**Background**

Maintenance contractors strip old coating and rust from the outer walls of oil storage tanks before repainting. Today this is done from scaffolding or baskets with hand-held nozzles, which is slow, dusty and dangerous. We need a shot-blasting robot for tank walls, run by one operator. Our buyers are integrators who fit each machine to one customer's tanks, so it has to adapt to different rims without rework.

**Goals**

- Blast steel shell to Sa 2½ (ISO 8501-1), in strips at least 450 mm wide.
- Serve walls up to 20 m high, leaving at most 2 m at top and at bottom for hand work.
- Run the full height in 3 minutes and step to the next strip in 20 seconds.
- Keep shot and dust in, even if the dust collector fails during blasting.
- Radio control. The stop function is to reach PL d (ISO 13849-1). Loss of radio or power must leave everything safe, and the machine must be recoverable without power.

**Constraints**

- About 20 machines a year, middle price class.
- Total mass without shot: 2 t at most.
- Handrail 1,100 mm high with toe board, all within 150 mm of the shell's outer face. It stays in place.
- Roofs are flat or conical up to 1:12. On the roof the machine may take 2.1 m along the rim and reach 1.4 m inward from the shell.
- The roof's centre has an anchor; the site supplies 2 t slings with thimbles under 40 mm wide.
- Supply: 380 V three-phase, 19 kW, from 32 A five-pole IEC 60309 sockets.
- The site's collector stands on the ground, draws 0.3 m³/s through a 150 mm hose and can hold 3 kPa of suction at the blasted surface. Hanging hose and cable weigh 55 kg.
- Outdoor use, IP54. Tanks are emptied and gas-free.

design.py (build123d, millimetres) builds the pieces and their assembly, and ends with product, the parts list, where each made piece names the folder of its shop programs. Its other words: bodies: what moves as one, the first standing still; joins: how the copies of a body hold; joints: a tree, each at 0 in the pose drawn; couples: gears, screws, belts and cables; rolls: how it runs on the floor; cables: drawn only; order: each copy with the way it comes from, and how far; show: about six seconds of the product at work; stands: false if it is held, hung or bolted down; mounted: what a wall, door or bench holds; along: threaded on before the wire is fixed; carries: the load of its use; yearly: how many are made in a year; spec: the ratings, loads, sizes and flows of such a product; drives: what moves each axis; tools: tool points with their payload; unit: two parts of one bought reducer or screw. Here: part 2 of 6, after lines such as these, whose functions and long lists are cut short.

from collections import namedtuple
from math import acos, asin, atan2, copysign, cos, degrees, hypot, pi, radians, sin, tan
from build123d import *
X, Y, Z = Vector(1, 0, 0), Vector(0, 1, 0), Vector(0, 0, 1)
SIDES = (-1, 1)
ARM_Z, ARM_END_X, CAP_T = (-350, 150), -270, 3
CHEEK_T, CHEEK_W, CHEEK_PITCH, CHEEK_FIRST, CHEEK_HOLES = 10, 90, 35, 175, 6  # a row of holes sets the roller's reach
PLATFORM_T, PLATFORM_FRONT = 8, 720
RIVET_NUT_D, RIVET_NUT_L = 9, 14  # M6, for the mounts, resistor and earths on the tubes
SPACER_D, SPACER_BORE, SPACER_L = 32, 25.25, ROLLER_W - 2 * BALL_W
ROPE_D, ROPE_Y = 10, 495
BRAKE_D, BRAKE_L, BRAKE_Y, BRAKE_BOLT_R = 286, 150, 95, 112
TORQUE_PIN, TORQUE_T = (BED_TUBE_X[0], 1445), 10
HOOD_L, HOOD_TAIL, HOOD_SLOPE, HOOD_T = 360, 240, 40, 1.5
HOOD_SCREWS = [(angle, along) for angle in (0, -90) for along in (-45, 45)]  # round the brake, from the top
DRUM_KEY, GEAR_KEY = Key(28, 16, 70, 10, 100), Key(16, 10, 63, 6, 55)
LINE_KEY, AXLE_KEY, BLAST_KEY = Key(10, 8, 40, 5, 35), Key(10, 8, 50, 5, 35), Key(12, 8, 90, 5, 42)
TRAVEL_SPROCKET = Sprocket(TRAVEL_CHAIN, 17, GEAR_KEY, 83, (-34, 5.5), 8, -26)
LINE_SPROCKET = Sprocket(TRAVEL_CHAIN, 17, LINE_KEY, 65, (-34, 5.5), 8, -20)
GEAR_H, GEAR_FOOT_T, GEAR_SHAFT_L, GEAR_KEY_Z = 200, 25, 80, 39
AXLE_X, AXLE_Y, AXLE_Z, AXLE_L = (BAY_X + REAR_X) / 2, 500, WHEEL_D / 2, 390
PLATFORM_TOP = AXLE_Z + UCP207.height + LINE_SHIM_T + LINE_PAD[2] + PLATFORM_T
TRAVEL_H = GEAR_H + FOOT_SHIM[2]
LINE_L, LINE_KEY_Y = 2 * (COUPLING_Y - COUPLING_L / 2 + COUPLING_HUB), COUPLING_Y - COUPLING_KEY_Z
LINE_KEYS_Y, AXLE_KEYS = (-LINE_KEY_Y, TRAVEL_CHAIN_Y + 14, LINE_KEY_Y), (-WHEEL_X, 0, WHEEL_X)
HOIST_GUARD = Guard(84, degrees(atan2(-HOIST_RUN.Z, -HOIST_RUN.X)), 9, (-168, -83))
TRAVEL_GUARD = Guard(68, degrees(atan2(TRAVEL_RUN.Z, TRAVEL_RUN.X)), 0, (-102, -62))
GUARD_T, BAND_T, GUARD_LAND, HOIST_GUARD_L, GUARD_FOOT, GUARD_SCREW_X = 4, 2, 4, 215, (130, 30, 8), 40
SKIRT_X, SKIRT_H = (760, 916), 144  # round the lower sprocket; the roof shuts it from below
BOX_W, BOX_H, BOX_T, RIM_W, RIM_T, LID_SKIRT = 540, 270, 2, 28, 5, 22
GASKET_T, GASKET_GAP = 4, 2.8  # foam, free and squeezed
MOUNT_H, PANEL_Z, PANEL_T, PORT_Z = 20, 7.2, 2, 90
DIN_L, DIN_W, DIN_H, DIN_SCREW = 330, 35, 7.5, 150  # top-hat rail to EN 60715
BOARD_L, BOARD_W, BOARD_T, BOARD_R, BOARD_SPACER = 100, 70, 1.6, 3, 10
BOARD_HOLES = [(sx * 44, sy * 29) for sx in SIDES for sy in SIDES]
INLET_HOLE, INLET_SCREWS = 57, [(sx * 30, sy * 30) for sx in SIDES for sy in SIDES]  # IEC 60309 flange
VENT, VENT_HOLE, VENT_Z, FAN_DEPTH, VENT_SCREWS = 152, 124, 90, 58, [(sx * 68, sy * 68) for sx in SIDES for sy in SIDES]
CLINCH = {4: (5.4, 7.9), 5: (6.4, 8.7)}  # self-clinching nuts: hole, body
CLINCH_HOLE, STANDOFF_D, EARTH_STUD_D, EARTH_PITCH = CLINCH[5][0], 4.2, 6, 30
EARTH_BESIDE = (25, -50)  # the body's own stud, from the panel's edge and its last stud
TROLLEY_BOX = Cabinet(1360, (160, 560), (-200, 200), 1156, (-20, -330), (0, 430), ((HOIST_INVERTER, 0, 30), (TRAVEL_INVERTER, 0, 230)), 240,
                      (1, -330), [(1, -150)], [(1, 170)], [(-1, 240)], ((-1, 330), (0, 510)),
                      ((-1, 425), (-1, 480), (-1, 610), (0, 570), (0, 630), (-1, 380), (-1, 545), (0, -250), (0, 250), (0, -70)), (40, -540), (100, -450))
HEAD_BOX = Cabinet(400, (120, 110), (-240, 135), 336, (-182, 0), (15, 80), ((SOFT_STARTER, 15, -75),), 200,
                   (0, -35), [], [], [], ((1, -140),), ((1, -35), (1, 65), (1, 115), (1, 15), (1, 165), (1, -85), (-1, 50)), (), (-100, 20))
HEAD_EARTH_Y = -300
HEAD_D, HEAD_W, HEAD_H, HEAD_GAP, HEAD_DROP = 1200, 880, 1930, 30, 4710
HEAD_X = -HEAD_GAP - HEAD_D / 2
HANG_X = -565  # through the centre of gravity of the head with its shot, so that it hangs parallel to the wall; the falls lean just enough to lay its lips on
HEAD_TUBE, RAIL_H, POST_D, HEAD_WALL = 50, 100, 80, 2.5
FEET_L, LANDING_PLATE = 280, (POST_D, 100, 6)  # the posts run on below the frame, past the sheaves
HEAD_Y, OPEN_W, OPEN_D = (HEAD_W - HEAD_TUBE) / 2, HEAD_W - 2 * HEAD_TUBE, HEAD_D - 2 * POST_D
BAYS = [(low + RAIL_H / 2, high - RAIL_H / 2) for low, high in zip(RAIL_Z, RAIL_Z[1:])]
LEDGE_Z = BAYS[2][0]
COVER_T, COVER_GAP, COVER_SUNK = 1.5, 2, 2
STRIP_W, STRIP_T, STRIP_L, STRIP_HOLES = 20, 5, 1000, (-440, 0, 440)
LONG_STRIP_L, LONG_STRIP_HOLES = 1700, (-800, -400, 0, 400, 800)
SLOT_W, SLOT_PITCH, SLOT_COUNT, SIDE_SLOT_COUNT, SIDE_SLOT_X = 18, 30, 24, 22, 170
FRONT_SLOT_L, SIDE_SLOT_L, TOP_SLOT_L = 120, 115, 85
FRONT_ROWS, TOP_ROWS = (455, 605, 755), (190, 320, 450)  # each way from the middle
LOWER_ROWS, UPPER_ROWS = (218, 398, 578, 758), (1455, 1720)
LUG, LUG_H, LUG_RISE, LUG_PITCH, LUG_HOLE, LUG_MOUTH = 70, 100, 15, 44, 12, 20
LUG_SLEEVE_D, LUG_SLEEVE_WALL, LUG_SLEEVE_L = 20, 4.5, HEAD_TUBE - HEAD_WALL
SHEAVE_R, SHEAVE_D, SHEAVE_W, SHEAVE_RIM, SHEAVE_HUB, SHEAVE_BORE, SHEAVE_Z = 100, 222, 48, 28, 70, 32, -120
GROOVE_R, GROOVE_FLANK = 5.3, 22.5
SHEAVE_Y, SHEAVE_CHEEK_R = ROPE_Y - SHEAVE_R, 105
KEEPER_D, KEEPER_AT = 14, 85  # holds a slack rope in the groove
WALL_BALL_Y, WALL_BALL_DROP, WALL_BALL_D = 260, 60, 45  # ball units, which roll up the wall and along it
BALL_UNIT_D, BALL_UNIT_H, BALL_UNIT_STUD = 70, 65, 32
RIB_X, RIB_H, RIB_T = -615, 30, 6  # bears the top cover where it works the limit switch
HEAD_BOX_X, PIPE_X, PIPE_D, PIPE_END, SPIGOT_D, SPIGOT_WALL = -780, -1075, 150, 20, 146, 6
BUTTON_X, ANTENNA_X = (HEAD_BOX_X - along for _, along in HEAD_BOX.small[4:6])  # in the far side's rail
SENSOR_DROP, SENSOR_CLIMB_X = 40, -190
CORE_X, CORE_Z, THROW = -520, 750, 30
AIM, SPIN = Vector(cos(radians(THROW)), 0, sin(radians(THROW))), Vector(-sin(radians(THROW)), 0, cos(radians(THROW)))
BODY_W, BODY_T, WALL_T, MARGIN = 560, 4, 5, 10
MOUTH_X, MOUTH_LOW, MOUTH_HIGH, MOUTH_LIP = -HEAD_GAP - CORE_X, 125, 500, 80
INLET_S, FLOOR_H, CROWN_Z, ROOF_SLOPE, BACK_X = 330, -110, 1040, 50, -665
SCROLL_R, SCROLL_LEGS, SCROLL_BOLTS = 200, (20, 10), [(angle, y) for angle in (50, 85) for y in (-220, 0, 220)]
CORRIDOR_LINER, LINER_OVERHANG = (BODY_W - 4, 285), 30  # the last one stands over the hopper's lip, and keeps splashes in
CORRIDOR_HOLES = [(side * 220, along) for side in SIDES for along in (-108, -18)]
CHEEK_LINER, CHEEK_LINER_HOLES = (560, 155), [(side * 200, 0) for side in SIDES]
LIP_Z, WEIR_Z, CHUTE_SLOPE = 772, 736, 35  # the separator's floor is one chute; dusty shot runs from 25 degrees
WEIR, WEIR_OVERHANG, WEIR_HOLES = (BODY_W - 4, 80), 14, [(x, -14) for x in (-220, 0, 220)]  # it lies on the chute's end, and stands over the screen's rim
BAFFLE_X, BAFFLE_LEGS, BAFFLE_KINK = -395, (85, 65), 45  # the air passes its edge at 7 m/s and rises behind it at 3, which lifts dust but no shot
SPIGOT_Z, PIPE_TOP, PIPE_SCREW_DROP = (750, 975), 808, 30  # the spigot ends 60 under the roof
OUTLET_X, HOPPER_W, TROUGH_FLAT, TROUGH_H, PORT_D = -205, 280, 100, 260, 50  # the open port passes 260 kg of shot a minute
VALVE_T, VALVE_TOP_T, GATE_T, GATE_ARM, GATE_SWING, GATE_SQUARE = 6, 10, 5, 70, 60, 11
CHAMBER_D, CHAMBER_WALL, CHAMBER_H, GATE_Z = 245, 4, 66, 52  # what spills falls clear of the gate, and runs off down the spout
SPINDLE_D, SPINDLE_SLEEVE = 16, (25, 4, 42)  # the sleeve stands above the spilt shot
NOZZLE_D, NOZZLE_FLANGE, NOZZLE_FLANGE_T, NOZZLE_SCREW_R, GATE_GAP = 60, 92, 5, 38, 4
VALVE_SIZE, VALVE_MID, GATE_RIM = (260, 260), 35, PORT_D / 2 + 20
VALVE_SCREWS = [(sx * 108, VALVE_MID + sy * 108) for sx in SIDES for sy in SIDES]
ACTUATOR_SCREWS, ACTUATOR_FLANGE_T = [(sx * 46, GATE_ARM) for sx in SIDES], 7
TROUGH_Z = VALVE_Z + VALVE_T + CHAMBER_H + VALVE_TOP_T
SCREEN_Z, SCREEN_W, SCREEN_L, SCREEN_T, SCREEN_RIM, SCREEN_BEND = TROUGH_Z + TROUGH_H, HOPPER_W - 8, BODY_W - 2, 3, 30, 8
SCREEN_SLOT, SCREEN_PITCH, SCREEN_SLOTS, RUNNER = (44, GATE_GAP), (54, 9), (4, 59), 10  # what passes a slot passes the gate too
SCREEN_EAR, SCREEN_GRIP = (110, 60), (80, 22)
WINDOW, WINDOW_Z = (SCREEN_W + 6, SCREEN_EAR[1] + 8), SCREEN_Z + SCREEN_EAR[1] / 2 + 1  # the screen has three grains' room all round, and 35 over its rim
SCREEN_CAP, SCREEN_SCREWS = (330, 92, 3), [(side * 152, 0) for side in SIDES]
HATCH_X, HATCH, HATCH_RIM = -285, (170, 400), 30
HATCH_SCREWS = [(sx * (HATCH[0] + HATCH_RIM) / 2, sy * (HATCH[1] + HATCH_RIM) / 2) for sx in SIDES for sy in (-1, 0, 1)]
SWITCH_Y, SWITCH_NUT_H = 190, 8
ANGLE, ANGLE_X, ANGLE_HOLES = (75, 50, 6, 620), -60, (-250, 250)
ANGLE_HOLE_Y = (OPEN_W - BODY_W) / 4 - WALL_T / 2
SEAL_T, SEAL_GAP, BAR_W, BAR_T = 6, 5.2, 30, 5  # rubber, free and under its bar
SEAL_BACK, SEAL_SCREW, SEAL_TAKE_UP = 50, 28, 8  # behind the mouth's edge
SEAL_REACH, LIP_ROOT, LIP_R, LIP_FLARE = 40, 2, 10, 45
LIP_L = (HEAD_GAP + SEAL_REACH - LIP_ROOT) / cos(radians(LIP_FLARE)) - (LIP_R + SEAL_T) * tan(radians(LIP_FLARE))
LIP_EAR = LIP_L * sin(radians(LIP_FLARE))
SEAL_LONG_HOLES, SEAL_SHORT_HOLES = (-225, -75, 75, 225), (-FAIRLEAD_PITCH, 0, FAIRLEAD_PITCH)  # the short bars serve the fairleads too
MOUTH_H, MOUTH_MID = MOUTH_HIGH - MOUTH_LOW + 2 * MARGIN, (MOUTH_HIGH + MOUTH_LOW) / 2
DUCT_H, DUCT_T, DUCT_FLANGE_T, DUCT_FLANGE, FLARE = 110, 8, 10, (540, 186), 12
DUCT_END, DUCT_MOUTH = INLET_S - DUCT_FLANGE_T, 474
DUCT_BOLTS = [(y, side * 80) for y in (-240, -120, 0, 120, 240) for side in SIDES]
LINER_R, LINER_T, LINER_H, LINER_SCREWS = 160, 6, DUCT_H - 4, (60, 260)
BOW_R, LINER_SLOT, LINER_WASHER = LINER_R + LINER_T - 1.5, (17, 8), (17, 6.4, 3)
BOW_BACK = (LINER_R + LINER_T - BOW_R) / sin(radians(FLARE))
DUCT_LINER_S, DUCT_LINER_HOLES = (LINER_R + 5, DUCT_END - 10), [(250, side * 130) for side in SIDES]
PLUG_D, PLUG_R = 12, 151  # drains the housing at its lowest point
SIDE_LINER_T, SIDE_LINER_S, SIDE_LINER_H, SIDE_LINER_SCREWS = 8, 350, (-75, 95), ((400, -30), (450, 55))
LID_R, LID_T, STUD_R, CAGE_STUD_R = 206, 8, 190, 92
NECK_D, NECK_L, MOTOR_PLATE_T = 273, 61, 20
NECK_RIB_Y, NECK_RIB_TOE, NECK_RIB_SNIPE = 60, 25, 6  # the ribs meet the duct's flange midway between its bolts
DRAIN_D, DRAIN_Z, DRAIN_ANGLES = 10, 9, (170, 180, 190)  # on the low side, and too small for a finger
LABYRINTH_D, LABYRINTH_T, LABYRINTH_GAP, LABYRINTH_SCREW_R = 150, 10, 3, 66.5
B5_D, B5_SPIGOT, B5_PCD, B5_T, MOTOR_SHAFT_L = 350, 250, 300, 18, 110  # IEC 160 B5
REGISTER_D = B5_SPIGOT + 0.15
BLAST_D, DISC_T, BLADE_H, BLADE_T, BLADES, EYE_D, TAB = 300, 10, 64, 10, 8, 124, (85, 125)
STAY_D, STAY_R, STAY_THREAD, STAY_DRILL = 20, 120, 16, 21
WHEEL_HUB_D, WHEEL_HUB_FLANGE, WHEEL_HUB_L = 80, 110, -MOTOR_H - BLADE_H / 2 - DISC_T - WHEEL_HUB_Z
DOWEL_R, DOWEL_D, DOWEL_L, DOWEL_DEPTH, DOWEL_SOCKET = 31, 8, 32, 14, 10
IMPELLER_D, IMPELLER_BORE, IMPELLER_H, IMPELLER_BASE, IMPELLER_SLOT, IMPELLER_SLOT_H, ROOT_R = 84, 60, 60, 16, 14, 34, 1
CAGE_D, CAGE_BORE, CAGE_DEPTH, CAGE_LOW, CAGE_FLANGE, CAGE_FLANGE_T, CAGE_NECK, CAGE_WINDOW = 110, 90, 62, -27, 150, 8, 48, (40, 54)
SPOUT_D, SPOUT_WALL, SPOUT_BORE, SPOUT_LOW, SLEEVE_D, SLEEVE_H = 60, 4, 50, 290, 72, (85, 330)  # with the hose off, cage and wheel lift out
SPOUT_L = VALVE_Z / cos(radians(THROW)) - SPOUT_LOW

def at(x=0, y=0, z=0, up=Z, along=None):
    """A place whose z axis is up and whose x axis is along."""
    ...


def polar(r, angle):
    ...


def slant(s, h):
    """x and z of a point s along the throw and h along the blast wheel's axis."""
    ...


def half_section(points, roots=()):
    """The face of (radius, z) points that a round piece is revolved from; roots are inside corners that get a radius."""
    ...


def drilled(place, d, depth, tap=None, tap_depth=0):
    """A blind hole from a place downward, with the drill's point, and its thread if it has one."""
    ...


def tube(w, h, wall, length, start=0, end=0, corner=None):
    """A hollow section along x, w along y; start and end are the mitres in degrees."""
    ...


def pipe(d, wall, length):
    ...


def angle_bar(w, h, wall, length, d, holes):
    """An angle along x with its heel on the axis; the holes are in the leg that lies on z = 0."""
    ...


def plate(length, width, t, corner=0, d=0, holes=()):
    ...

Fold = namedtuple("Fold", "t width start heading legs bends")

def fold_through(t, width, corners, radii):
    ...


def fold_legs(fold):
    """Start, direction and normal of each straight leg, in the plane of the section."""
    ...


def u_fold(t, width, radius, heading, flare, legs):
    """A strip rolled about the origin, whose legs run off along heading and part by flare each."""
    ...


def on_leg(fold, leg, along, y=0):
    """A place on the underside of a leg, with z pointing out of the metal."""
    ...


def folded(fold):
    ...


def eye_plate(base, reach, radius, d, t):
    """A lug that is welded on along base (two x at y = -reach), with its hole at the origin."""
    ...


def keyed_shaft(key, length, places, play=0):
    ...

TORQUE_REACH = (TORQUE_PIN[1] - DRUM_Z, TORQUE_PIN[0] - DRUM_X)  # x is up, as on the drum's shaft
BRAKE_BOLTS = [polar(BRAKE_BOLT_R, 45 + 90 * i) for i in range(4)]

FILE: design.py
def make_torque_arm():
    with BuildPart() as part:
        with BuildSketch():
            SlotCenterPoint((TORQUE_REACH[0] / 2, TORQUE_REACH[1] / 2), TORQUE_REACH, 76)
            Circle(BRAKE_D / 2 - 8)
            Circle(72, mode=Mode.SUBTRACT)
            with Locations(*BRAKE_BOLTS):
                Circle(13.5 / 2, mode=Mode.SUBTRACT)
            with Locations(TORQUE_REACH):
                Circle(11, mode=Mode.SUBTRACT)
        extrude(amount=TORQUE_T)
    return part.part


HOOD_START = Vector(polar(BRAKE_D / 2 + HOOD_T, 90 - HOOD_SLOPE)) + Vector(polar(HOOD_TAIL, -HOOD_SLOPE))
HOOD = Fold(HOOD_T, HOOD_L, (HOOD_START.X, HOOD_START.Y), 180 - HOOD_SLOPE, (HOOD_TAIL, 10), [(180, BRAKE_D / 2)])


def hood_screw(angle, along, r):
    """A radial place on the hood, which is drawn about the drum's axis."""
    z, x = polar(1, angle)
    return at(x * r, BRAKE_Y + along, z * r, up=Vector(x, 0, z), along=Y)


def make_chain_hood():
    with BuildPart() as part:
        add(folded(HOOD))
        with Locations(*[hood_screw(*spot, BRAKE_D / 2) for spot in HOOD_SCREWS]):
            Hole(3.5, 5)
    return part.part


# ================================================================ guards (origin on the gearmotor's axis; y of a plate is up)
def guard_band(guard, legs):
    return u_fold(BAND_T, guard.span[1] - guard.span[0], guard.r, guard.heading, guard.flare, legs)


def legs_to_platform(r, gap):
    """How far each leg of the travel guard runs, at a radius, to end a gap above the platform."""
    return [(TRAVEL_H - gap + polar(r, TRAVEL_GUARD.heading + side * 90)[1]) / -sin(radians(TRAVEL_GUARD.heading)) for side in (1, -1)]


def guard_outline(guard, legs):
    r, heading = guard.r + BAND_T + GUARD_LAND, guard.heading
    roots = [Vector(polar(r, heading + side * (90 + guard.flare))) for side in (1, -1)]
    ends = [root + Vector(polar(leg, heading + side * guard.flare)) for root, leg, side in zip(roots, legs, (1, -1))]
    with BuildSketch() as outline:
        with BuildLine():
            Polyline(roots[1], ends[1], ends[0], roots[0])
            ThreePointArc(roots[0], polar(-r, heading), roots[1])
        make_face()
    return outline.sketch


HOIST_BAND = guard_band(HOIST_GUARD, (HOIST_GUARD_L, HOIST_GUARD_L))
TRAVEL_BAND = guard_band(TRAVEL_GUARD, legs_to_platform(TRAVEL_GUARD.r + BAND_T, 2))


def make_hoist_band():
    return folded(HOIST_BAND)


def make_travel_band():
    return folded(TRAVEL_BAND)


def make_hoist_guard():
    with BuildPart() as part:
        with BuildSketch():
            add(guard_outline(HOIST_GUARD, HOIST_BAND.legs))
            Rectangle(GUARD_FOOT[0], GEAR_H, align=(Align.CENTER, Align.MAX))
        extrude(amount=GUARD_T, dir=Z)
    return part.part


def travel_plate(d):
    with BuildPart() as part:
        extrude(guard_outline(TRAVEL_GUARD, legs_to_platform(TRAVEL_GUARD.r + BAND_T + GUARD_LAND, 0)), amount=GUARD_T, dir=Z)
        Hole(d / 2 + 4)
    return part.part


def make_travel_guard():
    return travel_plate(GEAR_KEY.shaft)


def make_guard_back():
    return travel_plate(TRAVEL_SPROCKET.hub_d)


def make_guard_foot():
    with BuildPart() as part:
        with BuildSketch():
            Rectangle(*GUARD_FOOT[:2])
            with Locations(*[(side * GUARD_SCREW_X, 0) for side in SIDES]):
                SlotOverall(22, 6.6, mode=Mode.SUBTRACT)
        extrude(amount=GUARD_FOOT[2])
    return part.part


SKIRT_TOP = PLATFORM_TOP - PLATFORM_T - AXLE_Z


def skirt_side(d):
    """The line shaft rises into its slot."""
    with BuildPart() as part:
        with BuildSketch():
            with Locations((sum(SKIRT_X) / 2 - AXLE_X, SKIRT_TOP - SKIRT_H / 2)):
                Rectangle(SKIRT_X[1] - SKIRT_X[0] + 2 * (GUARD_T + GUARD_LAND), SKIRT_H)
            SlotCenterPoint((0, -SKIRT_H / 2), (0, 0), d + 8, mode=Mode.SUBTRACT)
        extrude(amount=GUARD_T)
    return part.part


def make_skirt_front():
    return skirt_side(LINE_KEY.shaft)


def make_skirt_back():
    return skirt_side(LINE_SPROCKET.hub_d)


def make_skirt_end():
    return plate(TRAVEL_GUARD.span[1] - TRAVEL_GUARD.span[0], SKIRT_H, GUARD_T)


# ================================================================ travel drive
def make_axle():
    return keyed_shaft(AXLE_KEY, AXLE_L, AXLE_KEYS)


def make_line_shaft():
    return keyed_shaft(LINE_KEY, LINE_L, LINE_KEYS_Y)


# ================================================================ control boxes
def port(box, wall, along):
    """A place on the outside of a box, with z pointing out."""
    return at(wall * BOX_W / 2, along, PORT_Z, up=X * wall) if wall else at(box.floor_x, along, 0, up=-Z)


def vent(along):
    return at(BOX_W / 2, along, VENT_Z, up=X)


def fitting_spots(box):
    """The screws of the inlet and of the vents."""
    return [port(box, *box.inlet) * Pos(*spot) for spot in INLET_SCREWS] + [vent(along) * Pos(*spot) for along in box.vents for spot in VENT_SCREWS]


def mount_spots(box):
    return [(sx * box.mounts[0], sy * box.mounts[1]) for sx in SIDES for sy in SIDES]


def lid_spots(box):
    rows, x, y = round(box.length / 250) + 1, (BOX_W - RIM_W) / 2, (box.length - RIM_W) / 2
    return [(side * x, -y + 2 * y * i / (rows - 1)) for side in SIDES for i in range(rows)] + [(0, -y), (0, y)]


def drive_spots(drive, x=0, y=0):
    return [(x + sx * (drive.l / 2 - 8), y + sy * (drive.w / 2 - 10)) for sx in SIDES for sy in SIDES]


def earth_spots(box):
    """Studs on the panel for the lid's wire, the supply's earth, the frame's wire and the body's."""
    return [(box.earth[0], box.earth[1] + i * EARTH_PITCH) for i in (-1, 0, 1, 2)]


def body_earth_spot(box):
    return box.panel_x[1] + EARTH_BESIDE[0], earth_spots(box)[-1][1] + EARTH_BESIDE[1]


def rail_spots(box):
    return [(box.rail[0], box.rail[1] + side * DIN_SCREW) for side in SIDES]


def box_fold(box):
    return fold_through(BOX_T, box.length, [(-BOX_W / 2, BOX_H), (-BOX_W / 2, 0), (BOX_W / 2, 0), (BOX_W / 2, BOX_H)], (BOX_T, BOX_T))


def lid_fold(box):
    half = BOX_W / 2 + 4
    return fold_through(BOX_T, box.length + 8, [(-half, -LID_SKIRT), (-half, 0), (half, 0), (half, -LID_SKIRT)], (BOX_T, BOX_T))


def box_body(box):
    holes = [(INLET_HOLE, [port(box, *box.inlet)]), (CLINCH_HOLE, fitting_spots(box)), (22.5, [port(box, *spot) for spot in (*box.stop, *box.key)]),
             (25.5, [port(box, *spot) for spot in box.big]), (16.5, [port(box, *spot) for spot in (*box.small, *box.antenna)]), (6.6, mount_spots(box)),
             (EARTH_STUD_D, [body_earth_spot(box)])]
    with BuildPart() as part:
        add(folded(box_fold(box)))
        for d, places in holes:
            if places:
                with Locations(*places):
                    Hole(d / 2, 5)
        for along in box.vents:
            with BuildSketch(vent(along)):
                RectangleRounded(VENT_HOLE, VENT_HOLE, 4)
            extrude(amount=-BOX_T, mode=Mode.SUBTRACT)
    return part.part


def box_rim(box, t, d):
    with BuildPart() as part:
        with BuildSketch():
            RectangleRounded(BOX_W, box.length, 2)
            RectangleRounded(BOX_W - 2 * RIM_W, box.length - 2 * RIM_W, 8, mode=Mode.SUBTRACT)
            with Locations(*lid_spots(box)):
                Circle(d / 2, mode=Mode.SUBTRACT)
        extrude(amount=t)
    return part.part


def box_lid(box):
    with BuildPart() as part:
        add(folded(lid_fold(box)))
        with Locations(*lid_spots(box)):
            Hole(2.75)
        with Locations(earth_spots(box)[0]):
            Hole(EARTH_STUD_D / 2)
    return part.part


def box_panel(box):
    holes = [(6.6, mount_spots(box)), (CLINCH[4][0], rail_spots(box)), (EARTH_STUD_D, earth_spots(box)),
             (STANDOFF_D, [(box.board[0] + x, box.board[1] + y) for x, y in BOARD_HOLES]), (CLINCH_HOLE, [spot for drive in box.drives for spot in drive_spots(*drive)])]
    with BuildPart() as part:
        with BuildSketch():
            with Locations((sum(box.panel_x) / 2, 0)):
                RectangleRounded(box.panel_x[1] - box.panel_x[0], box.panel_l, 8)
            for d, places in holes:
                with Locations(*places):
                    Circle(d / 2, mode=Mode.SUBTRACT)
        extrude(amount=PANEL_T)
    return part.part


def make_box_end():
    with BuildPart() as part:
        with BuildSketch() as outline:
            Rectangle(BOX_W - 2 * BOX_T, BOX_H - BOX_T, align=(Align.CENTER, Align.MIN))
            fillet(outline.vertices().group_by(Axis.Y)[0], BOX_T + 0.5)
        extrude(amount=BOX_T)
    return part.part


def make_trolley_box():
    return box_body(TROLLEY_BOX)


def make_trolley_rim():
    return box_rim(TROLLEY_BOX, RIM_T, 5)


def make_trolley_gasket():
    return box_rim(TROLLEY_BOX, GASKET_T, 6)


def make_trolley_lid():
    return box_lid(TROLLEY_BOX)


def make_trolley_panel():
    return box_panel(TROLLEY_BOX)


def make_head_box():
    return box_body(HEAD_BOX)


def make_head_rim():
    return box_rim(HEAD_BOX, RIM_T, 5)


def make_head_gasket():
    return box_rim(HEAD_BOX, GASKET_T, 6)


def make_head_lid():
    return box_lid(HEAD_BOX)


def make_head_panel():
    return box_panel(HEAD_BOX)


def make_interface_board():
    """Switches two 24 V loads for the controller and reports back on each: the brakes on the trolley, the valve in the head."""
    return plate(BOARD_L, BOARD_W, BOARD_T, BOARD_R, 3.2, BOARD_HOLES)


# ================================================================ head: frame and covers
HEAD_POST_TOP = HEAD_H - CAP_T
HEAD_POST_L = HEAD_POST_TOP + FEET_L - LANDING_PLATE[2]


def make_head_post():
    return tube(POST_D, HEAD_TUBE, HEAD_WALL, HEAD_POST_L)


def make_post_cap():
    return plate(POST_D - HEAD_WALL, HEAD_TUBE - HEAD_WALL, CAP_T, 4)


def make_landing_plate():
    """Spreads a post's load on the ground; the hole drains the post."""
    return plate(*LANDING_PLATE, 6, 10, [(0, 0)])


def make_head_rail():
    return tube(HEAD_TUBE, RAIL_H, HEAD_WALL, OPEN_D)


def make_button_rail():
    """Carries the stop button and the antenna; their nuts and leads come through its inner wall."""
    with BuildPart() as part:
        add(make_head_rail())
        for x, d in ((BUTTON_X, 22.5), (ANTENNA_X, 16.5)):
            for face, size in zip(SIDES, (40, d)):
                with Locations(at(x - HEAD_X, face * HEAD_TUBE / 2, up=Y * face)):
                    Hole(size / 2, 5)
    return part.part


def make_lug_rail():
    with BuildPart() as part:
        add(make_head_rail())
        for face, d in zip(SIDES, (11, LUG_SLEEVE_D + 0.5)):
            with Locations(*[at(HANG_X - HEAD_X + side * LUG_PITCH / 2, face * HEAD_TUBE / 2, up=Y * face) for side in SIDES]):
                Hole(d / 2, 5)
    return part.part


def make_lug_sleeve():
    """Takes a lug screw's clamping force through the hollow rail."""
    return pipe(LUG_SLEEVE_D, LUG_SLEEVE_WALL, LUG_SLEEVE_L)


def make_cross_rail():
    return tube(HEAD_TUBE, RAIL_H, HEAD_WALL, OPEN_W)


def make_box_rail():
    with BuildPart() as part:
        add(make_cross_rail())
        with Locations(*[(x, 0, RAIL_H / 2) for x in (HEAD_EARTH_Y, -HEAD_BOX.mounts[0], HEAD_BOX.mounts[0])]):
            Hole(RIVET_NUT_D / 2, 10)  # for the frame's earth, or a vent, and the rubber mounts
    return part.part


def make_cover_strip():
    return plate(STRIP_L, STRIP_W, STRIP_T, 0, 5, [(x, 0) for x in STRIP_HOLES])


def make_front_strip():
    return plate(LONG_STRIP_L, STRIP_W, STRIP_T, 0, 5, [(x, 0) for x in LONG_STRIP_HOLES])


def make_top_rib():
    return plate(OPEN_W - 2 * STRIP_W, RIB_H, RIB_T)


def cover_screws(holes, opening):
    return [(x, side * (opening - STRIP_W) / 2) for side in SIDES for x in holes]


def cover(length, opening, holes, slot=None, slots=()):
    """A cover for an opening in the frame, screwed to a strip along each of its long edges."""
    with BuildPart() as part:
        with BuildSketch():
            RectangleRounded(length - 2 * COVER_GAP, opening - 2 * COVER_GAP, 3)
            with Locations(*cover_screws(holes, opening)):
                Circle(5.5 / 2, mode=Mode.SUBTRACT)
            if slots:
                with Locations(*slots):
                    RectangleRounded(*slot, 2, mode=Mode.SUBTRACT)
        extrude(amount=COVER_T)
    return part.part


def slot_row(count):
    return [(i - (count - 1) / 2) * SLOT_PITCH for i in range(count)]


def side_cover(bay, rows):
    low, high = bay
    slots = [(SIDE_SLOT_X + x, z - (low + high) / 2) for z in rows for x in slot_row(SIDE_SLOT_COUNT)]
    return cover(OPEN_D, high - low, STRIP_HOLES, (SLOT_W, SIDE_SLOT_L), slots)


def make_lower_cover():
    return side_cover(BAYS[0], LOWER_ROWS)


def make_middle_cover():
    return side_cover(BAYS[1], ())


def make_upper_cover():
    return side_cover(BAYS[2], UPPER_ROWS)


def make_front_cover():
    slots = [(side * x, y) for side in SIDES for x in FRONT_ROWS for y in slot_row(SLOT_COUNT)]
    return cover(HEAD_H - 2 * RAIL_H, OPEN_W, LONG_STRIP_HOLES, (FRONT_SLOT_L, SLOT_W), slots)


def make_top_cover():
    slots = [(side * x, y) for side in SIDES for x in TOP_ROWS for y in slot_row(SLOT_COUNT)]
    return cover(HEAD_D - 2 * HEAD_TUBE, OPEN_W, STRIP_HOLES, (TOP_SLOT_L, SLOT_W), slots)


LUG_ROPE = ROPE_Y - HEAD_W / 2 - LUG / 2
LUG_THREAD, LUG_DRILL = 24, 30


def make_rope_lug():
    """The rope slides through it and keeps the head upright; its -y face lies on the rail."""
    with BuildPart() as part:
        Box(LUG, LUG, LUG_H)
        with Locations((0, LUG_ROPE, LUG_H / 2)):
            CounterSinkHole(LUG_HOLE / 2, LUG_MOUTH / 2, counter_sink_angle=90)
        with Locations(at(0, LUG_ROPE, -LUG_H / 2, up=-Z)):
            CounterSinkHole(LUG_HOLE / 2, LUG_MOUTH / 2, counter_sink_angle=90)
        for side in SIDES:
            add(drilled(at(side * LUG_PITCH / 2, -LUG / 2, -LUG_RISE, up=-Y), 8.5, LUG_DRILL, 10, LUG_THREAD), mode=Mode.SUBTRACT)
    return part.part


def make_sheave_cheek():
    """Laps the sheave beam and stands under the bottom rail; x points outward."""
    r, rail, top = SHEAVE_CHEEK_R, OPEN_W / 2 - SHEAVE_Y, -SHEAVE_Z
    with BuildPart() as part:
        with BuildSketch() as outline:
            Polygon((-r, -r), (r, -r), (r, top - 55), (rail + HEAD_TUBE - 6, top), (rail, top), (rail, top + 85), (-r, top + 85), align=None)
            fillet(outline.vertices().group_by(Axis.Y)[0], 30)
            Circle(SPACER_BORE / 2, mode=Mode.SUBTRACT)
            with Locations((KEEPER_AT, -KEEPER_AT)):
                Circle(4.5, mode=Mode.SUBTRACT)
        extrude(amount=CHEEK_T)
    return part.part


def make_rope_keeper():
    return pipe(KEEPER_D, 2.5, HEAD_TUBE)


GROOVE_MID = SHEAVE_R - ROPE_D / 2 + GROOVE_R
GROOVE_MOUTH = (GROOVE_R + (SHEAVE_D / 2 - GROOVE_MID) * sin(radians(GROOVE_FLANK))) / cos(radians(GROOVE_FLANK))


def make_sheave():
    r, bore, hub, rim = SHEAVE_D / 2, SHEAVE_BORE / 2, SHEAVE_W / 2, SHEAVE_RIM / 2
    upper = [(r, rim - 1), (r - 1, rim), (SHEAVE_HUB / 2 + hub - rim, rim), (SHEAVE_HUB / 2, hub), (bore + 1, hub), (bore, hub - 1)]
    flank = Vector(GROOVE_MID, 0) + Vector(polar(GROOVE_R, 90 + GROOVE_FLANK))
    with BuildPart() as part:
        with BuildSketch(Plane.XZ):
            with BuildLine():
                Polyline((flank.X, flank.Y), (r, GROOVE_MOUTH), *upper, *[(x, -z) for x, z in reversed(upper)], (r, -GROOVE_MOUTH), (flank.X, -flank.Y))
                ThreePointArc((flank.X, -flank.Y), (GROOVE_MID - GROOVE_R, 0), (flank.X, flank.Y))
            make_face()
        revolve(axis=Axis.Z)
    return part.part


def make_wall_lug():
    return eye_plate((-BALL_UNIT_D / 2, BALL_UNIT_D / 2), WALL_BALL_DROP, 30, 17.5, CHEEK_T)


def make_sensor_tab():
    return eye_plate((-25, 25), SENSOR_DROP, 20, 18.5, 4)


def make_core_angle():
    return angle_bar(*ANGLE, 13.5, [(x, ANGLE_HOLE_Y) for x in ANGLE_HOLES])


STAY_SPAN = (HEAD_X - HEAD_D / 2 + HEAD_TUBE, HEAD_BOX_X - HEAD_BOX.mounts[1] - HEAD_TUBE / 2)


def make_pipe_stay():
    return plate(STAY_SPAN[1] - STAY_SPAN[0], 200, 4, 0, PIPE_D + 2, [(PIPE_X - sum(STAY_SPAN) / 2, 0)])


# ================================================================ head: chamber, corridor, separator and hopper
HOPPER_FRONT, HOPPER_BACK = OUTLET_X + HOPPER_W / 2 + BODY_T, OUTLET_X - HOPPER_W / 2 - BODY_T
LIP_H = (HOPPER_FRONT - AIM.X * INLET_S) / SPIN.X
FLOOR_S = (MOUTH_LOW - SPIN.Z * FLOOR_H) / AIM.Z
CROWN_X = MOUTH_X - MOUTH_LIP - (CROWN_Z - MOUTH_HIGH) / tan(radians(ROOF_SLOPE))
SLOPE_W = (BODY_W - TROUGH_FLAT) / 2
INNER_WALL = fold_through(WALL_T, BODY_W, [slant(INLET_S, LIP_H), slant(INLET_S, FLOOR_H), slant(FLOOR_S, FLOOR_H), (MOUTH_X, MOUTH_LOW)], (10, 10))
CORRIDOR_ROOF = fold_through(WALL_T, BODY_W, [(MOUTH_X, MOUTH_HIGH), (MOUTH_X - MOUTH_LIP, MOUTH_HIGH), (CROWN_X, CROWN_Z), (BACK_X, CROWN_Z)], (10, SCROLL_R + LINER_T))
ROOF_FOOT, UP_ROOF, UNDER_ROOF = fold_legs(CORRIDOR_ROOF)[1]
CROWN_R, SCROLL_ALONG = SCROLL_R + LINER_T + WALL_T, CORRIDOR_ROOF.legs[1] - SCROLL_LEGS[0]
SCROLL_CENTRE = ROOF_FOOT + UP_ROOF * CORRIDOR_ROOF.legs[1] + UNDER_ROOF * CROWN_R
SCROLL = Fold(LINER_T, CORRIDOR_LINER[0], ROOF_FOOT + UP_ROOF * SCROLL_ALONG + UNDER_ROOF * WALL_T, 180 - ROOF_SLOPE, SCROLL_LEGS, [(ROOF_SLOPE + 90, SCROLL_R)])


def chute_z(x):
    """The height of the chute's underside."""
    return WEIR_Z + (HOPPER_BACK + BODY_T - x) * tan(radians(CHUTE_SLOPE))


BACK_WALL = fold_through(BODY_T, BODY_W, [(BACK_X, CROWN_Z - WALL_T), (BACK_X, chute_z(BACK_X)), (HOPPER_BACK + BODY_T, WEIR_Z)], (5,))
WEIR_SEAT = on_leg(BACK_WALL, 1, BACK_WALL.legs[1] + WEIR_OVERHANG - WEIR[1] / 2)
SCREEN = fold_through(SCREEN_T, SCREEN_L, [(-SCREEN_W / 2, SCREEN_RIM), (-SCREEN_W / 2, 0), (SCREEN_W / 2, 0), (SCREEN_W / 2, SCREEN_RIM)], (SCREEN_BEND,) * 2)
TROUGH = fold_through(BODY_T, HOPPER_W, [(-BODY_W / 2, TROUGH_H), (-BODY_W / 2, SLOPE_W), (-TROUGH_FLAT / 2, 0), (TROUGH_FLAT / 2, 0), (BODY_W / 2, SLOPE_W), (BODY_W / 2, TROUGH_H)], (5,) * 4)
BAFFLE = Fold(BODY_T, BODY_W, (BAFFLE_X, CROWN_Z - WALL_T), -90, BAFFLE_LEGS, [(-BAFFLE_KINK, 5)])
SEAL_X = MOUTH_X - SEAL_SCREW
# The corridor's liners are bolted from outside and come out through the mouth; a seat lies on the outer face of their wall.
LINER_STEPS = [CORRIDOR_LINER[1] / 2 + i * (CORRIDOR_LINER[1] + 1) for i in range(2)]
ROOF_SEATS = [on_leg(CORRIDOR_ROOF, 1, SCROLL_ALONG - 1 - step) for step in LINER_STEPS]
WALL_SEATS = [on_leg(INNER_WALL, 0, step - LINER_OVERHANG) * Rot(Z=180) for step in LINER_STEPS]
CHEEK_MID = ROOF_FOOT + UP_ROOF * (CORRIDOR_ROOF.legs[1] / 2) + UNDER_ROOF * (WALL_T + LINER_T + 1 + CHEEK_LINER[1] / 2)


def liner_bolts(seats):
    return [seat * Pos(*hole) for seat in seats for hole in CORRIDOR_HOLES]


def scroll_bolts(r):
    return [at(SCROLL_CENTRE.X + polar(r, angle)[0], y, SCROLL_CENTRE.Y + polar(r, angle)[1], up=X.rotate(Axis.Y, -angle), along=Y) for angle, y in SCROLL_BOLTS]


def under_spigot():
    """The place under the chute about which the spigot's hole lies."""
    point, way, normal = fold_legs(BACK_WALL)[1]
    return on_leg(BACK_WALL, 1, (PIPE_X - CORE_X - point.X - normal.X * BODY_T / 2) / way.X)


def make_side_plate():
    """Stands a weld's width proud of the walls that lie between the pair; y is up."""
    s, ledge, turn = INLET_S - MARGIN, LEDGE_Z - CORE_Z, MARGIN * tan(radians(ROOF_SLOPE / 2))
    heel = ANGLE_X - ANGLE[3] / 2 - MARGIN
    with BuildPart() as part:
        with BuildSketch():
            Polygon((MOUTH_X, MOUTH_LOW - MARGIN), (MOUTH_X, MOUTH_HIGH + MARGIN), (MOUTH_X - MOUTH_LIP + turn, MOUTH_HIGH + MARGIN), (CROWN_X + turn, CROWN_Z + MARGIN),
                    (BACK_X - MARGIN, CROWN_Z + MARGIN), *[(x, chute_z(x) - MARGIN / cos(radians(CHUTE_SLOPE))) for x in (BACK_X - MARGIN, heel)], (heel, ledge),
                    slant(s, (ledge - AIM.Z * s) / SPIN.Z), slant(s, FLOOR_H - MARGIN), slant(FLOOR_S - MARGIN * tan(radians(THROW / 2)), FLOOR_H - MARGIN), align=None)
            with Locations((OUTLET_X, WINDOW_Z)):
                RectangleRounded(*WINDOW, 4, mode=Mode.SUBTRACT)  # the screen slides out here, with what it has caught
            with Locations(*[(SEAL_X, MOUTH_MID + z) for z in SEAL_SHORT_HOLES], *[(OUTLET_X + x, WINDOW_Z + z) for x, z in SCREEN_SCREWS]):
                Circle(2.5, mode=Mode.SUBTRACT)
            with Locations(*[slant(*spot) for spot in SIDE_LINER_SCREWS], *[CHEEK_MID + UP_ROOF * along for along, _ in CHEEK_LINER_HOLES]):
                Circle(3.3, mode=Mode.SUBTRACT)
        extrude(amount=WALL_T)
    return part.part

def make_side_liner():
    """Takes the edge of the fan; it comes out through the mouth."""
    low, high = SIDE_LINER_H
    front = [slant((MOUTH_X - MARGIN - SPIN.X * h) / AIM.X, h) for h in SIDE_LINER_H]
    with BuildPart() as part:
        with BuildSketch():
            Polygon(slant(SIDE_LINER_S, low), *front, slant(SIDE_LINER_S, high), align=None)
            with Locations(*[slant(*spot) for spot in SIDE_LINER_SCREWS]):
                Circle(3, mode=Mode.SUBTRACT)
            with Locations((SEAL_X, MOUTH_MID)):
                Circle(4.5, mode=Mode.SUBTRACT)  # clears a seal screw's tip
        extrude(amount=SIDE_LINER_T)
    return part.part


def make_corridor_liner():
    return plate(*CORRIDOR_LINER, LINER_T, 0, 6, CORRIDOR_HOLES)


def make_cheek_liner():
    return plate(*CHEEK_LINER, LINER_T, 0, 6, CHEEK_LINER_HOLES)


def make_scroll_liner():
    """Turns the rebound down into the hopper. The air crosses that curtain, rises behind the scroll and takes the dust with it."""
    with BuildPart() as part:
        add(folded(SCROLL))
        with Locations(*scroll_bolts(SCROLL_R + LINER_T)):
            Hole(3, 8)
    return part.part


def on_inlet(y=0, h=0, s=INLET_S):
    """A place across the duct, with z pointing back at the wheel."""
    x, z = slant(s, h)
    return at(x, y, z, up=-AIM, along=Y)


def make_inner_wall():
    """Floor of the blast chamber and lower wall of the rebound corridor; the duct bolts to its window."""
    with BuildPart() as part:
        add(folded(INNER_WALL))
        with BuildSketch(on_inlet()):
            RectangleRounded(DUCT_MOUTH, DUCT_H, 3)
        extrude(amount=-WALL_T, mode=Mode.SUBTRACT)
        with Locations(*[on_inlet(*spot) for spot in DUCT_BOLTS]):
            Hole(4.5, 8)
        with Locations(*liner_bolts(WALL_SEATS)):
            Hole(3.3, 8)
        with Locations(*[(SEAL_X, y, MOUTH_LOW) for y in SEAL_LONG_HOLES]):
            Hole(2.5, 8)
    return part.part


def make_corridor_roof():
    with BuildPart() as part:
        add(folded(CORRIDOR_ROOF))
        with BuildSketch(at(HATCH_X, 0, CROWN_Z)):
            RectangleRounded(*HATCH, 20)
            with Locations(*HATCH_SCREWS):
                Circle(2.5)
        extrude(amount=-WALL_T, mode=Mode.SUBTRACT)
        with Locations((PIPE_X - CORE_X, SWITCH_Y, CROWN_Z)):
            Hole(5.25, 8)  # for the suction switch, where no shot comes
        with Locations(*liner_bolts(ROOF_SEATS), *scroll_bolts(CROWN_R)):
            Hole(3.3, 8)
        with Locations(*[(SEAL_X, y, MOUTH_HIGH) for y in SEAL_LONG_HOLES]):
            Hole(2.5, 8)
    return part.part


def make_back_wall():
    """What shot the air carries up settles on its chute, and runs round the spigot and back into the hopper."""
    r, slope = SPIGOT_D / 2, radians(CHUTE_SLOPE)
    with BuildPart() as part:
        add(folded(BACK_WALL))
        with BuildSketch(under_spigot()):
            Ellipse(r + 0.5, r / cos(slope) + BODY_T / 2 * tan(slope) + 0.25)
        extrude(amount=-BODY_T, mode=Mode.SUBTRACT)
        with Locations(*[WEIR_SEAT * Pos(*hole) for hole in WEIR_HOLES]):
            Hole(3.3, 8)
    return part.part


def make_weir():
    """Takes the curtain from the scroll and spills it into the screen; it comes out through the screen's window."""
    return plate(*WEIR, LINER_T, 0, 6, WEIR_HOLES)


def hopper_end(z):
    top, knee, foot = z - TROUGH_Z, SLOPE_W - 15, TROUGH_FLAT / 2 + 5
    with BuildPart() as part:
        with BuildSketch():
            Polygon((-foot, -MARGIN), (foot, -MARGIN), (BODY_W / 2, knee), (BODY_W / 2, top), (-BODY_W / 2, top), (-BODY_W / 2, knee), align=None)
        extrude(amount=BODY_T)
    return part.part


def make_hopper_wall():
    return hopper_end(LIP_Z)


def make_hopper_back():
    return hopper_end(WEIR_Z)


def make_hopper_trough():
    with BuildPart() as part:
        add(folded(TROUGH))
        Hole(PORT_D / 2 + 3, 8)
    return part.part


def make_hopper_screen():
    """A tray that holds back flakes; with a cap off, it is drawn out sideways to be emptied."""
    with BuildPart() as part:
        add(folded(SCREEN))
        with BuildSketch():
            with GridLocations(*SCREEN_PITCH, *SCREEN_SLOTS):
                SlotOverall(*SCREEN_SLOT)
        extrude(amount=SCREEN_T, mode=Mode.SUBTRACT)
    return part.part


def make_screen_end():
    """Shuts the tray's end; its ear is the grip."""
    with BuildPart() as part:
        with BuildSketch() as outline:
            Rectangle(SCREEN_W, SCREEN_RIM, align=(Align.CENTER, Align.MIN))
            fillet(outline.vertices().group_by(Axis.Y)[0], SCREEN_BEND + SCREEN_T)
            RectangleRounded(*SCREEN_EAR, 12, align=(Align.CENTER, Align.MIN))
            with Locations((0, SCREEN_RIM + SCREEN_GRIP[1] / 2)):
                SlotOverall(*SCREEN_GRIP, mode=Mode.SUBTRACT)
        extrude(amount=SCREEN_T)
    return part.part


def make_screen_runner():
    return plate(BODY_W - 2 * BODY_T, RUNNER, RUNNER)


def make_screen_cap():
    return plate(*SCREEN_CAP, 6, 5.5, SCREEN_SCREWS)


def make_baffle():
    return folded(BAFFLE)


def make_hatch_lid():
    """Shot is poured in here, and runs over the scroll's back and down the chute into the hopper."""
    return plate(HATCH[0] + 2 * HATCH_RIM, HATCH[1] + 2 * HATCH_RIM, BODY_T, 15, 5.5, HATCH_SCREWS)


def make_hatch_gasket():
    with BuildPart() as part:
        add(plate(HATCH[0] + 2 * HATCH_RIM, HATCH[1] + 2 * HATCH_RIM, GASKET_T, 15, 6, HATCH_SCREWS))
        with BuildSketch():
            RectangleRounded(*HATCH, 20)
        extrude(amount=GASKET_T, mode=Mode.SUBTRACT)
    return part.part


PIPE_L = CORE_Z + PIPE_TOP - PIPE_END
PIPE_SCREW_Z = PIPE_L - PIPE_SCREW_DROP


def make_dust_spigot():
    with BuildPart() as part:
        add(pipe(SPIGOT_D, SPIGOT_WALL, SPIGOT_Z[1] - SPIGOT_Z[0]))
        with Locations(at(0, 0, PIPE_TOP - PIPE_SCREW_DROP - SPIGOT_Z[0], up=Y)):
            Hole(3)
    return part.part


def make_dust_pipe():
    """Its lower end takes the collector's 150 hose."""
    with BuildPart() as part:
        add(pipe(PIPE_D, 1.5, PIPE_L))
        with Locations(at(0, 0, PIPE_SCREW_Z, up=Y)):
            Hole(3.3)
    return part.part


def lip(width, back=SEAL_BACK):
    """x runs from the mouth's edge toward the wall, and z away from the mouth."""
    return Fold(SEAL_T, width, (-back, 0), 0, (back + LIP_ROOT, LIP_L), [(LIP_FLARE, LIP_R)])


SIDE_LIP, BOTTOM_LIP, MOUTH_W = lip(MOUTH_H + 120), lip(BODY_W), BODY_W + 2 * WALL_T


def seal_slots(holes):
    """They let a strip be set forward as it wears."""
    with BuildSketch() as slots:
        with Locations(*[(-SEAL_SCREW - SEAL_TAKE_UP / 2, y) for y in holes]):
            SlotCenterToCenter(SEAL_TAKE_UP, 6)
    return slots.sketch


def make_side_seal():
    with BuildPart() as part:
        add(folded(SIDE_LIP))
        extrude(seal_slots(SEAL_SHORT_HOLES), amount=SEAL_T, mode=Mode.SUBTRACT)
    return part.part


def make_bottom_seal():
    """Its ears follow the side lips' flare, and close the corners in front of the side plates."""
    with BuildPart() as part:
        add(folded(BOTTOM_LIP))
        add(folded(lip(MOUTH_W, 0)))
        with BuildSketch(on_leg(BOTTOM_LIP, 1, 0)):
            Polygon((-MOUTH_W / 2, 0), (MOUTH_W / 2, 0), (MOUTH_W / 2 + LIP_EAR, LIP_L), (-MOUTH_W / 2 - LIP_EAR, LIP_L), align=None)
        extrude(amount=-SEAL_T)
        extrude(seal_slots(SEAL_LONG_HOLES), amount=SEAL_T, mode=Mode.SUBTRACT)
    return part.part


def make_long_bar():
    return plate(BODY_W - 20, BAR_W, BAR_T, 3, 5.5, [(x, 0) for x in SEAL_LONG_HOLES])


def make_short_bar():
    return plate(MOUTH_H - 20, BAR_W, BAR_T, 3, 5.5, [(x, 0) for x in SEAL_SHORT_HOLES])


# ================================================================ head: shot valve (origin on the outlet)
def valve_plate(t, d):
    with BuildPart() as part:
        with BuildSketch():
            with Locations((0, VALVE_MID)):
                RectangleRounded(*VALVE_SIZE, 12)
            with Locations(*VALVE_SCREWS):
                Circle(d / 2, mode=Mode.SUBTRACT)
        extrude(amount=t)
    return part.part


def sector(start, end, grown):
    """What the gate's port sweeps about the pivot between two angles, grown all round."""
    with BuildSketch() as sweep:
        with BuildLine():
            Polyline(polar(GATE_ARM, start), (0, 0), polar(GATE_ARM, end))
            CenterArc((0, 0), GATE_ARM, start, end - start)
        make_face()
        offset(amount=grown)
    return sweep.sketch


NOZZLE_SCREWS = [polar(NOZZLE_SCREW_R, 30 + 120 * i) for i in range(3)]
NOZZLE_L = VALVE_T + CHAMBER_H - GATE_Z - GATE_T - GATE_GAP


def make_valve_top():
    with BuildPart() as part:
        add(valve_plate(VALVE_TOP_T, 8))
        Hole(NOZZLE_D / 2 + ROOT_R)
        with Locations(*NOZZLE_SCREWS):
            Hole(2.5)
    return part.part


def make_valve_spacer():
    """The chamber that the gate swings in, with 13 to spare at the ends of its sweep."""
    return pipe(CHAMBER_D, CHAMBER_WALL, CHAMBER_H)


def make_valve_nozzle():
    """Meters the shot; hardened, and renewed from below."""
    bore, r, flange, top = PORT_D / 2, NOZZLE_D / 2, NOZZLE_FLANGE / 2, VALVE_TOP_T - 0.5
    with BuildPart() as part:
        revolve(half_section([(bore + 0.5, -NOZZLE_L), (r - 0.5, -NOZZLE_L), (r, 0.5 - NOZZLE_L), (r, -NOZZLE_FLANGE_T), (flange, -NOZZLE_FLANGE_T), (flange, 0), (r, 0),
                              (r, top - 0.5), (r - 0.5, top), (bore + 1, top), (bore, top - 1), (bore, 0.5 - NOZZLE_L)], [(r, -NOZZLE_FLANGE_T), (r, 0)]), Axis.Z)
        with Locations(*NOZZLE_SCREWS):
            Hole(2.75)
    return part.part


def make_spindle_sleeve():
    return pipe(*SPINDLE_SLEEVE)


def make_valve_bottom():
    with BuildPart() as part:
        add(valve_plate(VALVE_T, 9))
        Hole(SPOUT_D / 2 - SPOUT_WALL)
        with Locations((0, GATE_ARM)):
            Hole(SPINDLE_D / 2 + 0.5)
        with Locations(*ACTUATOR_SCREWS):
            Hole(2.5)
    return part.part


def make_valve_gate():
    with BuildPart() as part:
        extrude(sector(-90 - GATE_SWING, -90, GATE_RIM), amount=GATE_T, dir=Z)
        with BuildSketch():
            Rectangle(GATE_SQUARE + 0.2, GATE_SQUARE + 0.2)  # ISO 5211 square
            with Locations(polar(GATE_ARM, -90 - GATE_SWING)):
                Circle(PORT_D / 2)
        extrude(amount=GATE_T, mode=Mode.SUBTRACT)
    return part.part


def make_feed_spout():
    with BuildPart() as part:
        with BuildSketch(Plane.YZ):
            Circle(SPOUT_D / 2)
            Circle(SPOUT_D / 2 - SPOUT_WALL, mode=Mode.SUBTRACT)
        extrude(amount=SPOUT_L + SPOUT_D)
        split(bisect_by=Plane((SPOUT_L, 0, 0), z_dir=(*polar(-1, THROW), 0)))
    return part.part


# ================================================================ head: wheel housing (x along the throw, z along the wheel's axis)
def horseshoe(t, width, radius, end):
    """A strip rolled round the wheel, whose legs flare out to the duct's end."""
    leg = (end + radius * sin(radians(FLARE))) / cos(radians(FLARE))
    return u_fold(t, width, radius, 0, FLARE, (leg, leg))


HOUSING_WALL = horseshoe(BODY_T, DUCT_H, BOW_R, DUCT_END + BOW_BACK)
LINER = horseshoe(LINER_T, LINER_H, LINER_R, DUCT_END - 10)
LID_STUDS = [polar(STUD_R, 45 + 90 * i) for i in range(4)]
MOTOR_BOLTS = [polar(B5_PCD / 2, 45 + 90 * i) for i in range(4)]
CAGE_STUDS = [(0, side * CAGE_STUD_R) for side in SIDES]
LABYRINTH_SCREWS = [polar(LABYRINTH_SCREW_R, 120 * i) for i in range(3)]
STAYS = [polar(STAY_R, 180 / BLADES + 90 * i) for i in range(4)]
DOWELS = [polar(DOWEL_R, 90 + 180 / BLADES + 180 * i) for i in range(2)]


def liner_screws(fold, back=0):
    """back: how far behind the wheel's axis the strip's bow has its centre."""
    steps = [along + back * cos(radians(FLARE)) for along in LINER_SCREWS]
    return [spot for along in steps for spot in (on_leg(fold, 0, fold.legs[0] - along), on_leg(fold, 1, along))]


def make_housing_wall():
    with BuildPart() as part:
        add(folded(HOUSING_WALL))
        for spot in liner_screws(HOUSING_WALL, BOW_BACK):
            with BuildSketch(spot):
                SlotOverall(*LINER_SLOT, rotation=90)
            extrude(amount=-BODY_T, mode=Mode.SUBTRACT)
    return part.part


def make_wear_liner():
    with BuildPart() as part:
        add(folded(LINER))
        with Locations(*liner_screws(LINER)):
            Hole(3, 10)
    return part.part


def housing_plate(radius, flare, d):
    side, mouth = polar(radius, 90 + flare), (radius + DUCT_END * sin(radians(flare))) / cos(radians(flare))
    with BuildPart() as part:
        with BuildSketch():
            with BuildLine():
                Polyline(side, (DUCT_END, mouth), (DUCT_END, -mouth), (side[0], -side[1]))
                ThreePointArc((side[0], -side[1]), (-radius, 0), side)
            make_face()
            Circle(d / 2, mode=Mode.SUBTRACT)
            with Locations(*DUCT_LINER_HOLES):
                Circle(3.3, mode=Mode.SUBTRACT)
        extrude(amount=DUCT_T, dir=Z)
    return part.part


def make_duct_liner():
    """Lies on the duct's floor or under its top, between the legs of the wear liner."""
    edge = [(s, LINER_R / cos(radians(FLARE)) + s * tan(radians(FLARE)) - 1) for s in DUCT_LINER_S]
    with BuildPart() as part:
        with BuildSketch():
            Polygon(*[(s, -y) for s, y in edge], *reversed(edge), align=None)
            with Locations(*DUCT_LINER_HOLES):
                Circle(3, mode=Mode.SUBTRACT)
        extrude(amount=LINER_T)
    return part.part


def make_housing_floor():
    """The wheel throws again what falls back into the duct, and runs on after the valve has shut until it has thrown itself clear."""
    with BuildPart() as part:
        add(housing_plate(round(BOW_R + BOW_BACK + BODY_T + MARGIN), FLARE, WHEEL_HUB_D + 3))
        with Locations((-PLUG_R, 0)):
            Hole(PLUG_D / 2)
        with Locations(*LABYRINTH_SCREWS):
            Hole(2.5)
    return part.part


def make_housing_top():
    with BuildPart() as part:
        add(housing_plate(LID_R, 8, BLAST_D + 12))
        with Locations(*LID_STUDS):
            Hole(4)
    return part.part


def duct_frame(d):
    with BuildPart() as part:
        add(plate(*DUCT_FLANGE, DUCT_FLANGE_T, 8, d, DUCT_BOLTS))
        with BuildSketch():
            Rectangle(DUCT_MOUTH, DUCT_H)
        extrude(amount=DUCT_FLANGE_T, mode=Mode.SUBTRACT)
    return part.part


def make_duct_flange():
    return duct_frame(9)


def make_nut_frame():
    """Stiffens the chamber's window and carries the duct bolts' threads."""
    return duct_frame(8)


def make_motor_neck():
    with BuildPart() as part:
        add(pipe(NECK_D, 6, NECK_L))
        with Locations(*[Rot(Z=angle) * at(NECK_D / 2, 0, DRAIN_Z, up=X) for angle in DRAIN_ANGLES]):
            Hole(DRAIN_D / 2, 12)  # what the flinger throws off falls out here
    return part.part


def make_neck_rib():
    """A pair ties the neck to the duct's flange under the floor, and keeps the motor's rocking frequency above its running speed; y is up."""
    heel = NECK_D / 2 * cos(asin((2 * NECK_RIB_Y - DUCT_T) / NECK_D))
    with BuildPart() as part:
        with BuildSketch() as outline:
            Polygon((heel, 0), (heel, -NECK_L), (B5_D / 2, -NECK_L), (DUCT_END, -NECK_RIB_TOE), (DUCT_END, 0), align=None)
            corners = outline.vertices().group_by(Axis.Y)
            chamfer([*corners[-1], corners[0].sort_by(Axis.X)[0]], NECK_RIB_SNIPE)  # clears the seams that it crosses
        extrude(amount=DUCT_T / 2, both=True)
    return part.part


def disc(d, bore, t, hole_d=0, holes=()):
    with BuildPart() as part:
        with BuildSketch():
            Circle(d / 2)
            Circle(bore / 2, mode=Mode.SUBTRACT)
            if holes:
                with Locations(*holes):
                    Circle(hole_d / 2, mode=Mode.SUBTRACT)
        extrude(amount=t)
    return part.part


def make_motor_plate():
    with BuildPart() as part:
        add(disc(B5_D, REGISTER_D, MOTOR_PLATE_T, 16, MOTOR_BOLTS))  # takes an IEC 160 B5 flange
        chamfer(part.faces().sort_by(Axis.Z)[0].edges().sort_by(SortBy.RADIUS)[-2], 1)
        with Locations(at(-B5_D / 2, 0, MOTOR_PLATE_T / 2, up=-X)):
            Hole(DRAIN_D / 2, B5_D / 4)  # drains the motor's face
    return part.part


def make_labyrinth_ring():
    """Leads the shot that slides down the floor round the hub. Nothing rubs: suction draws air inward through the gaps."""
    with BuildPart() as part:
        add(disc(LABYRINTH_D, WHEEL_HUB_FLANGE + 2 * LABYRINTH_GAP, LABYRINTH_T))
        with Locations(*[(x, y, LABYRINTH_T) for x, y in LABYRINTH_SCREWS]):
            CounterSinkHole(2.75, 5.6, counter_sink_angle=90)
    return part.part


def make_wheel_cover():
    with BuildPart() as part:
        add(disc(2 * LID_R, CAGE_D + 2 * ROOT_R, LID_T, 9, LID_STUDS))
        with Locations(*CAGE_STUDS):
            Hole(4)
    return part.part
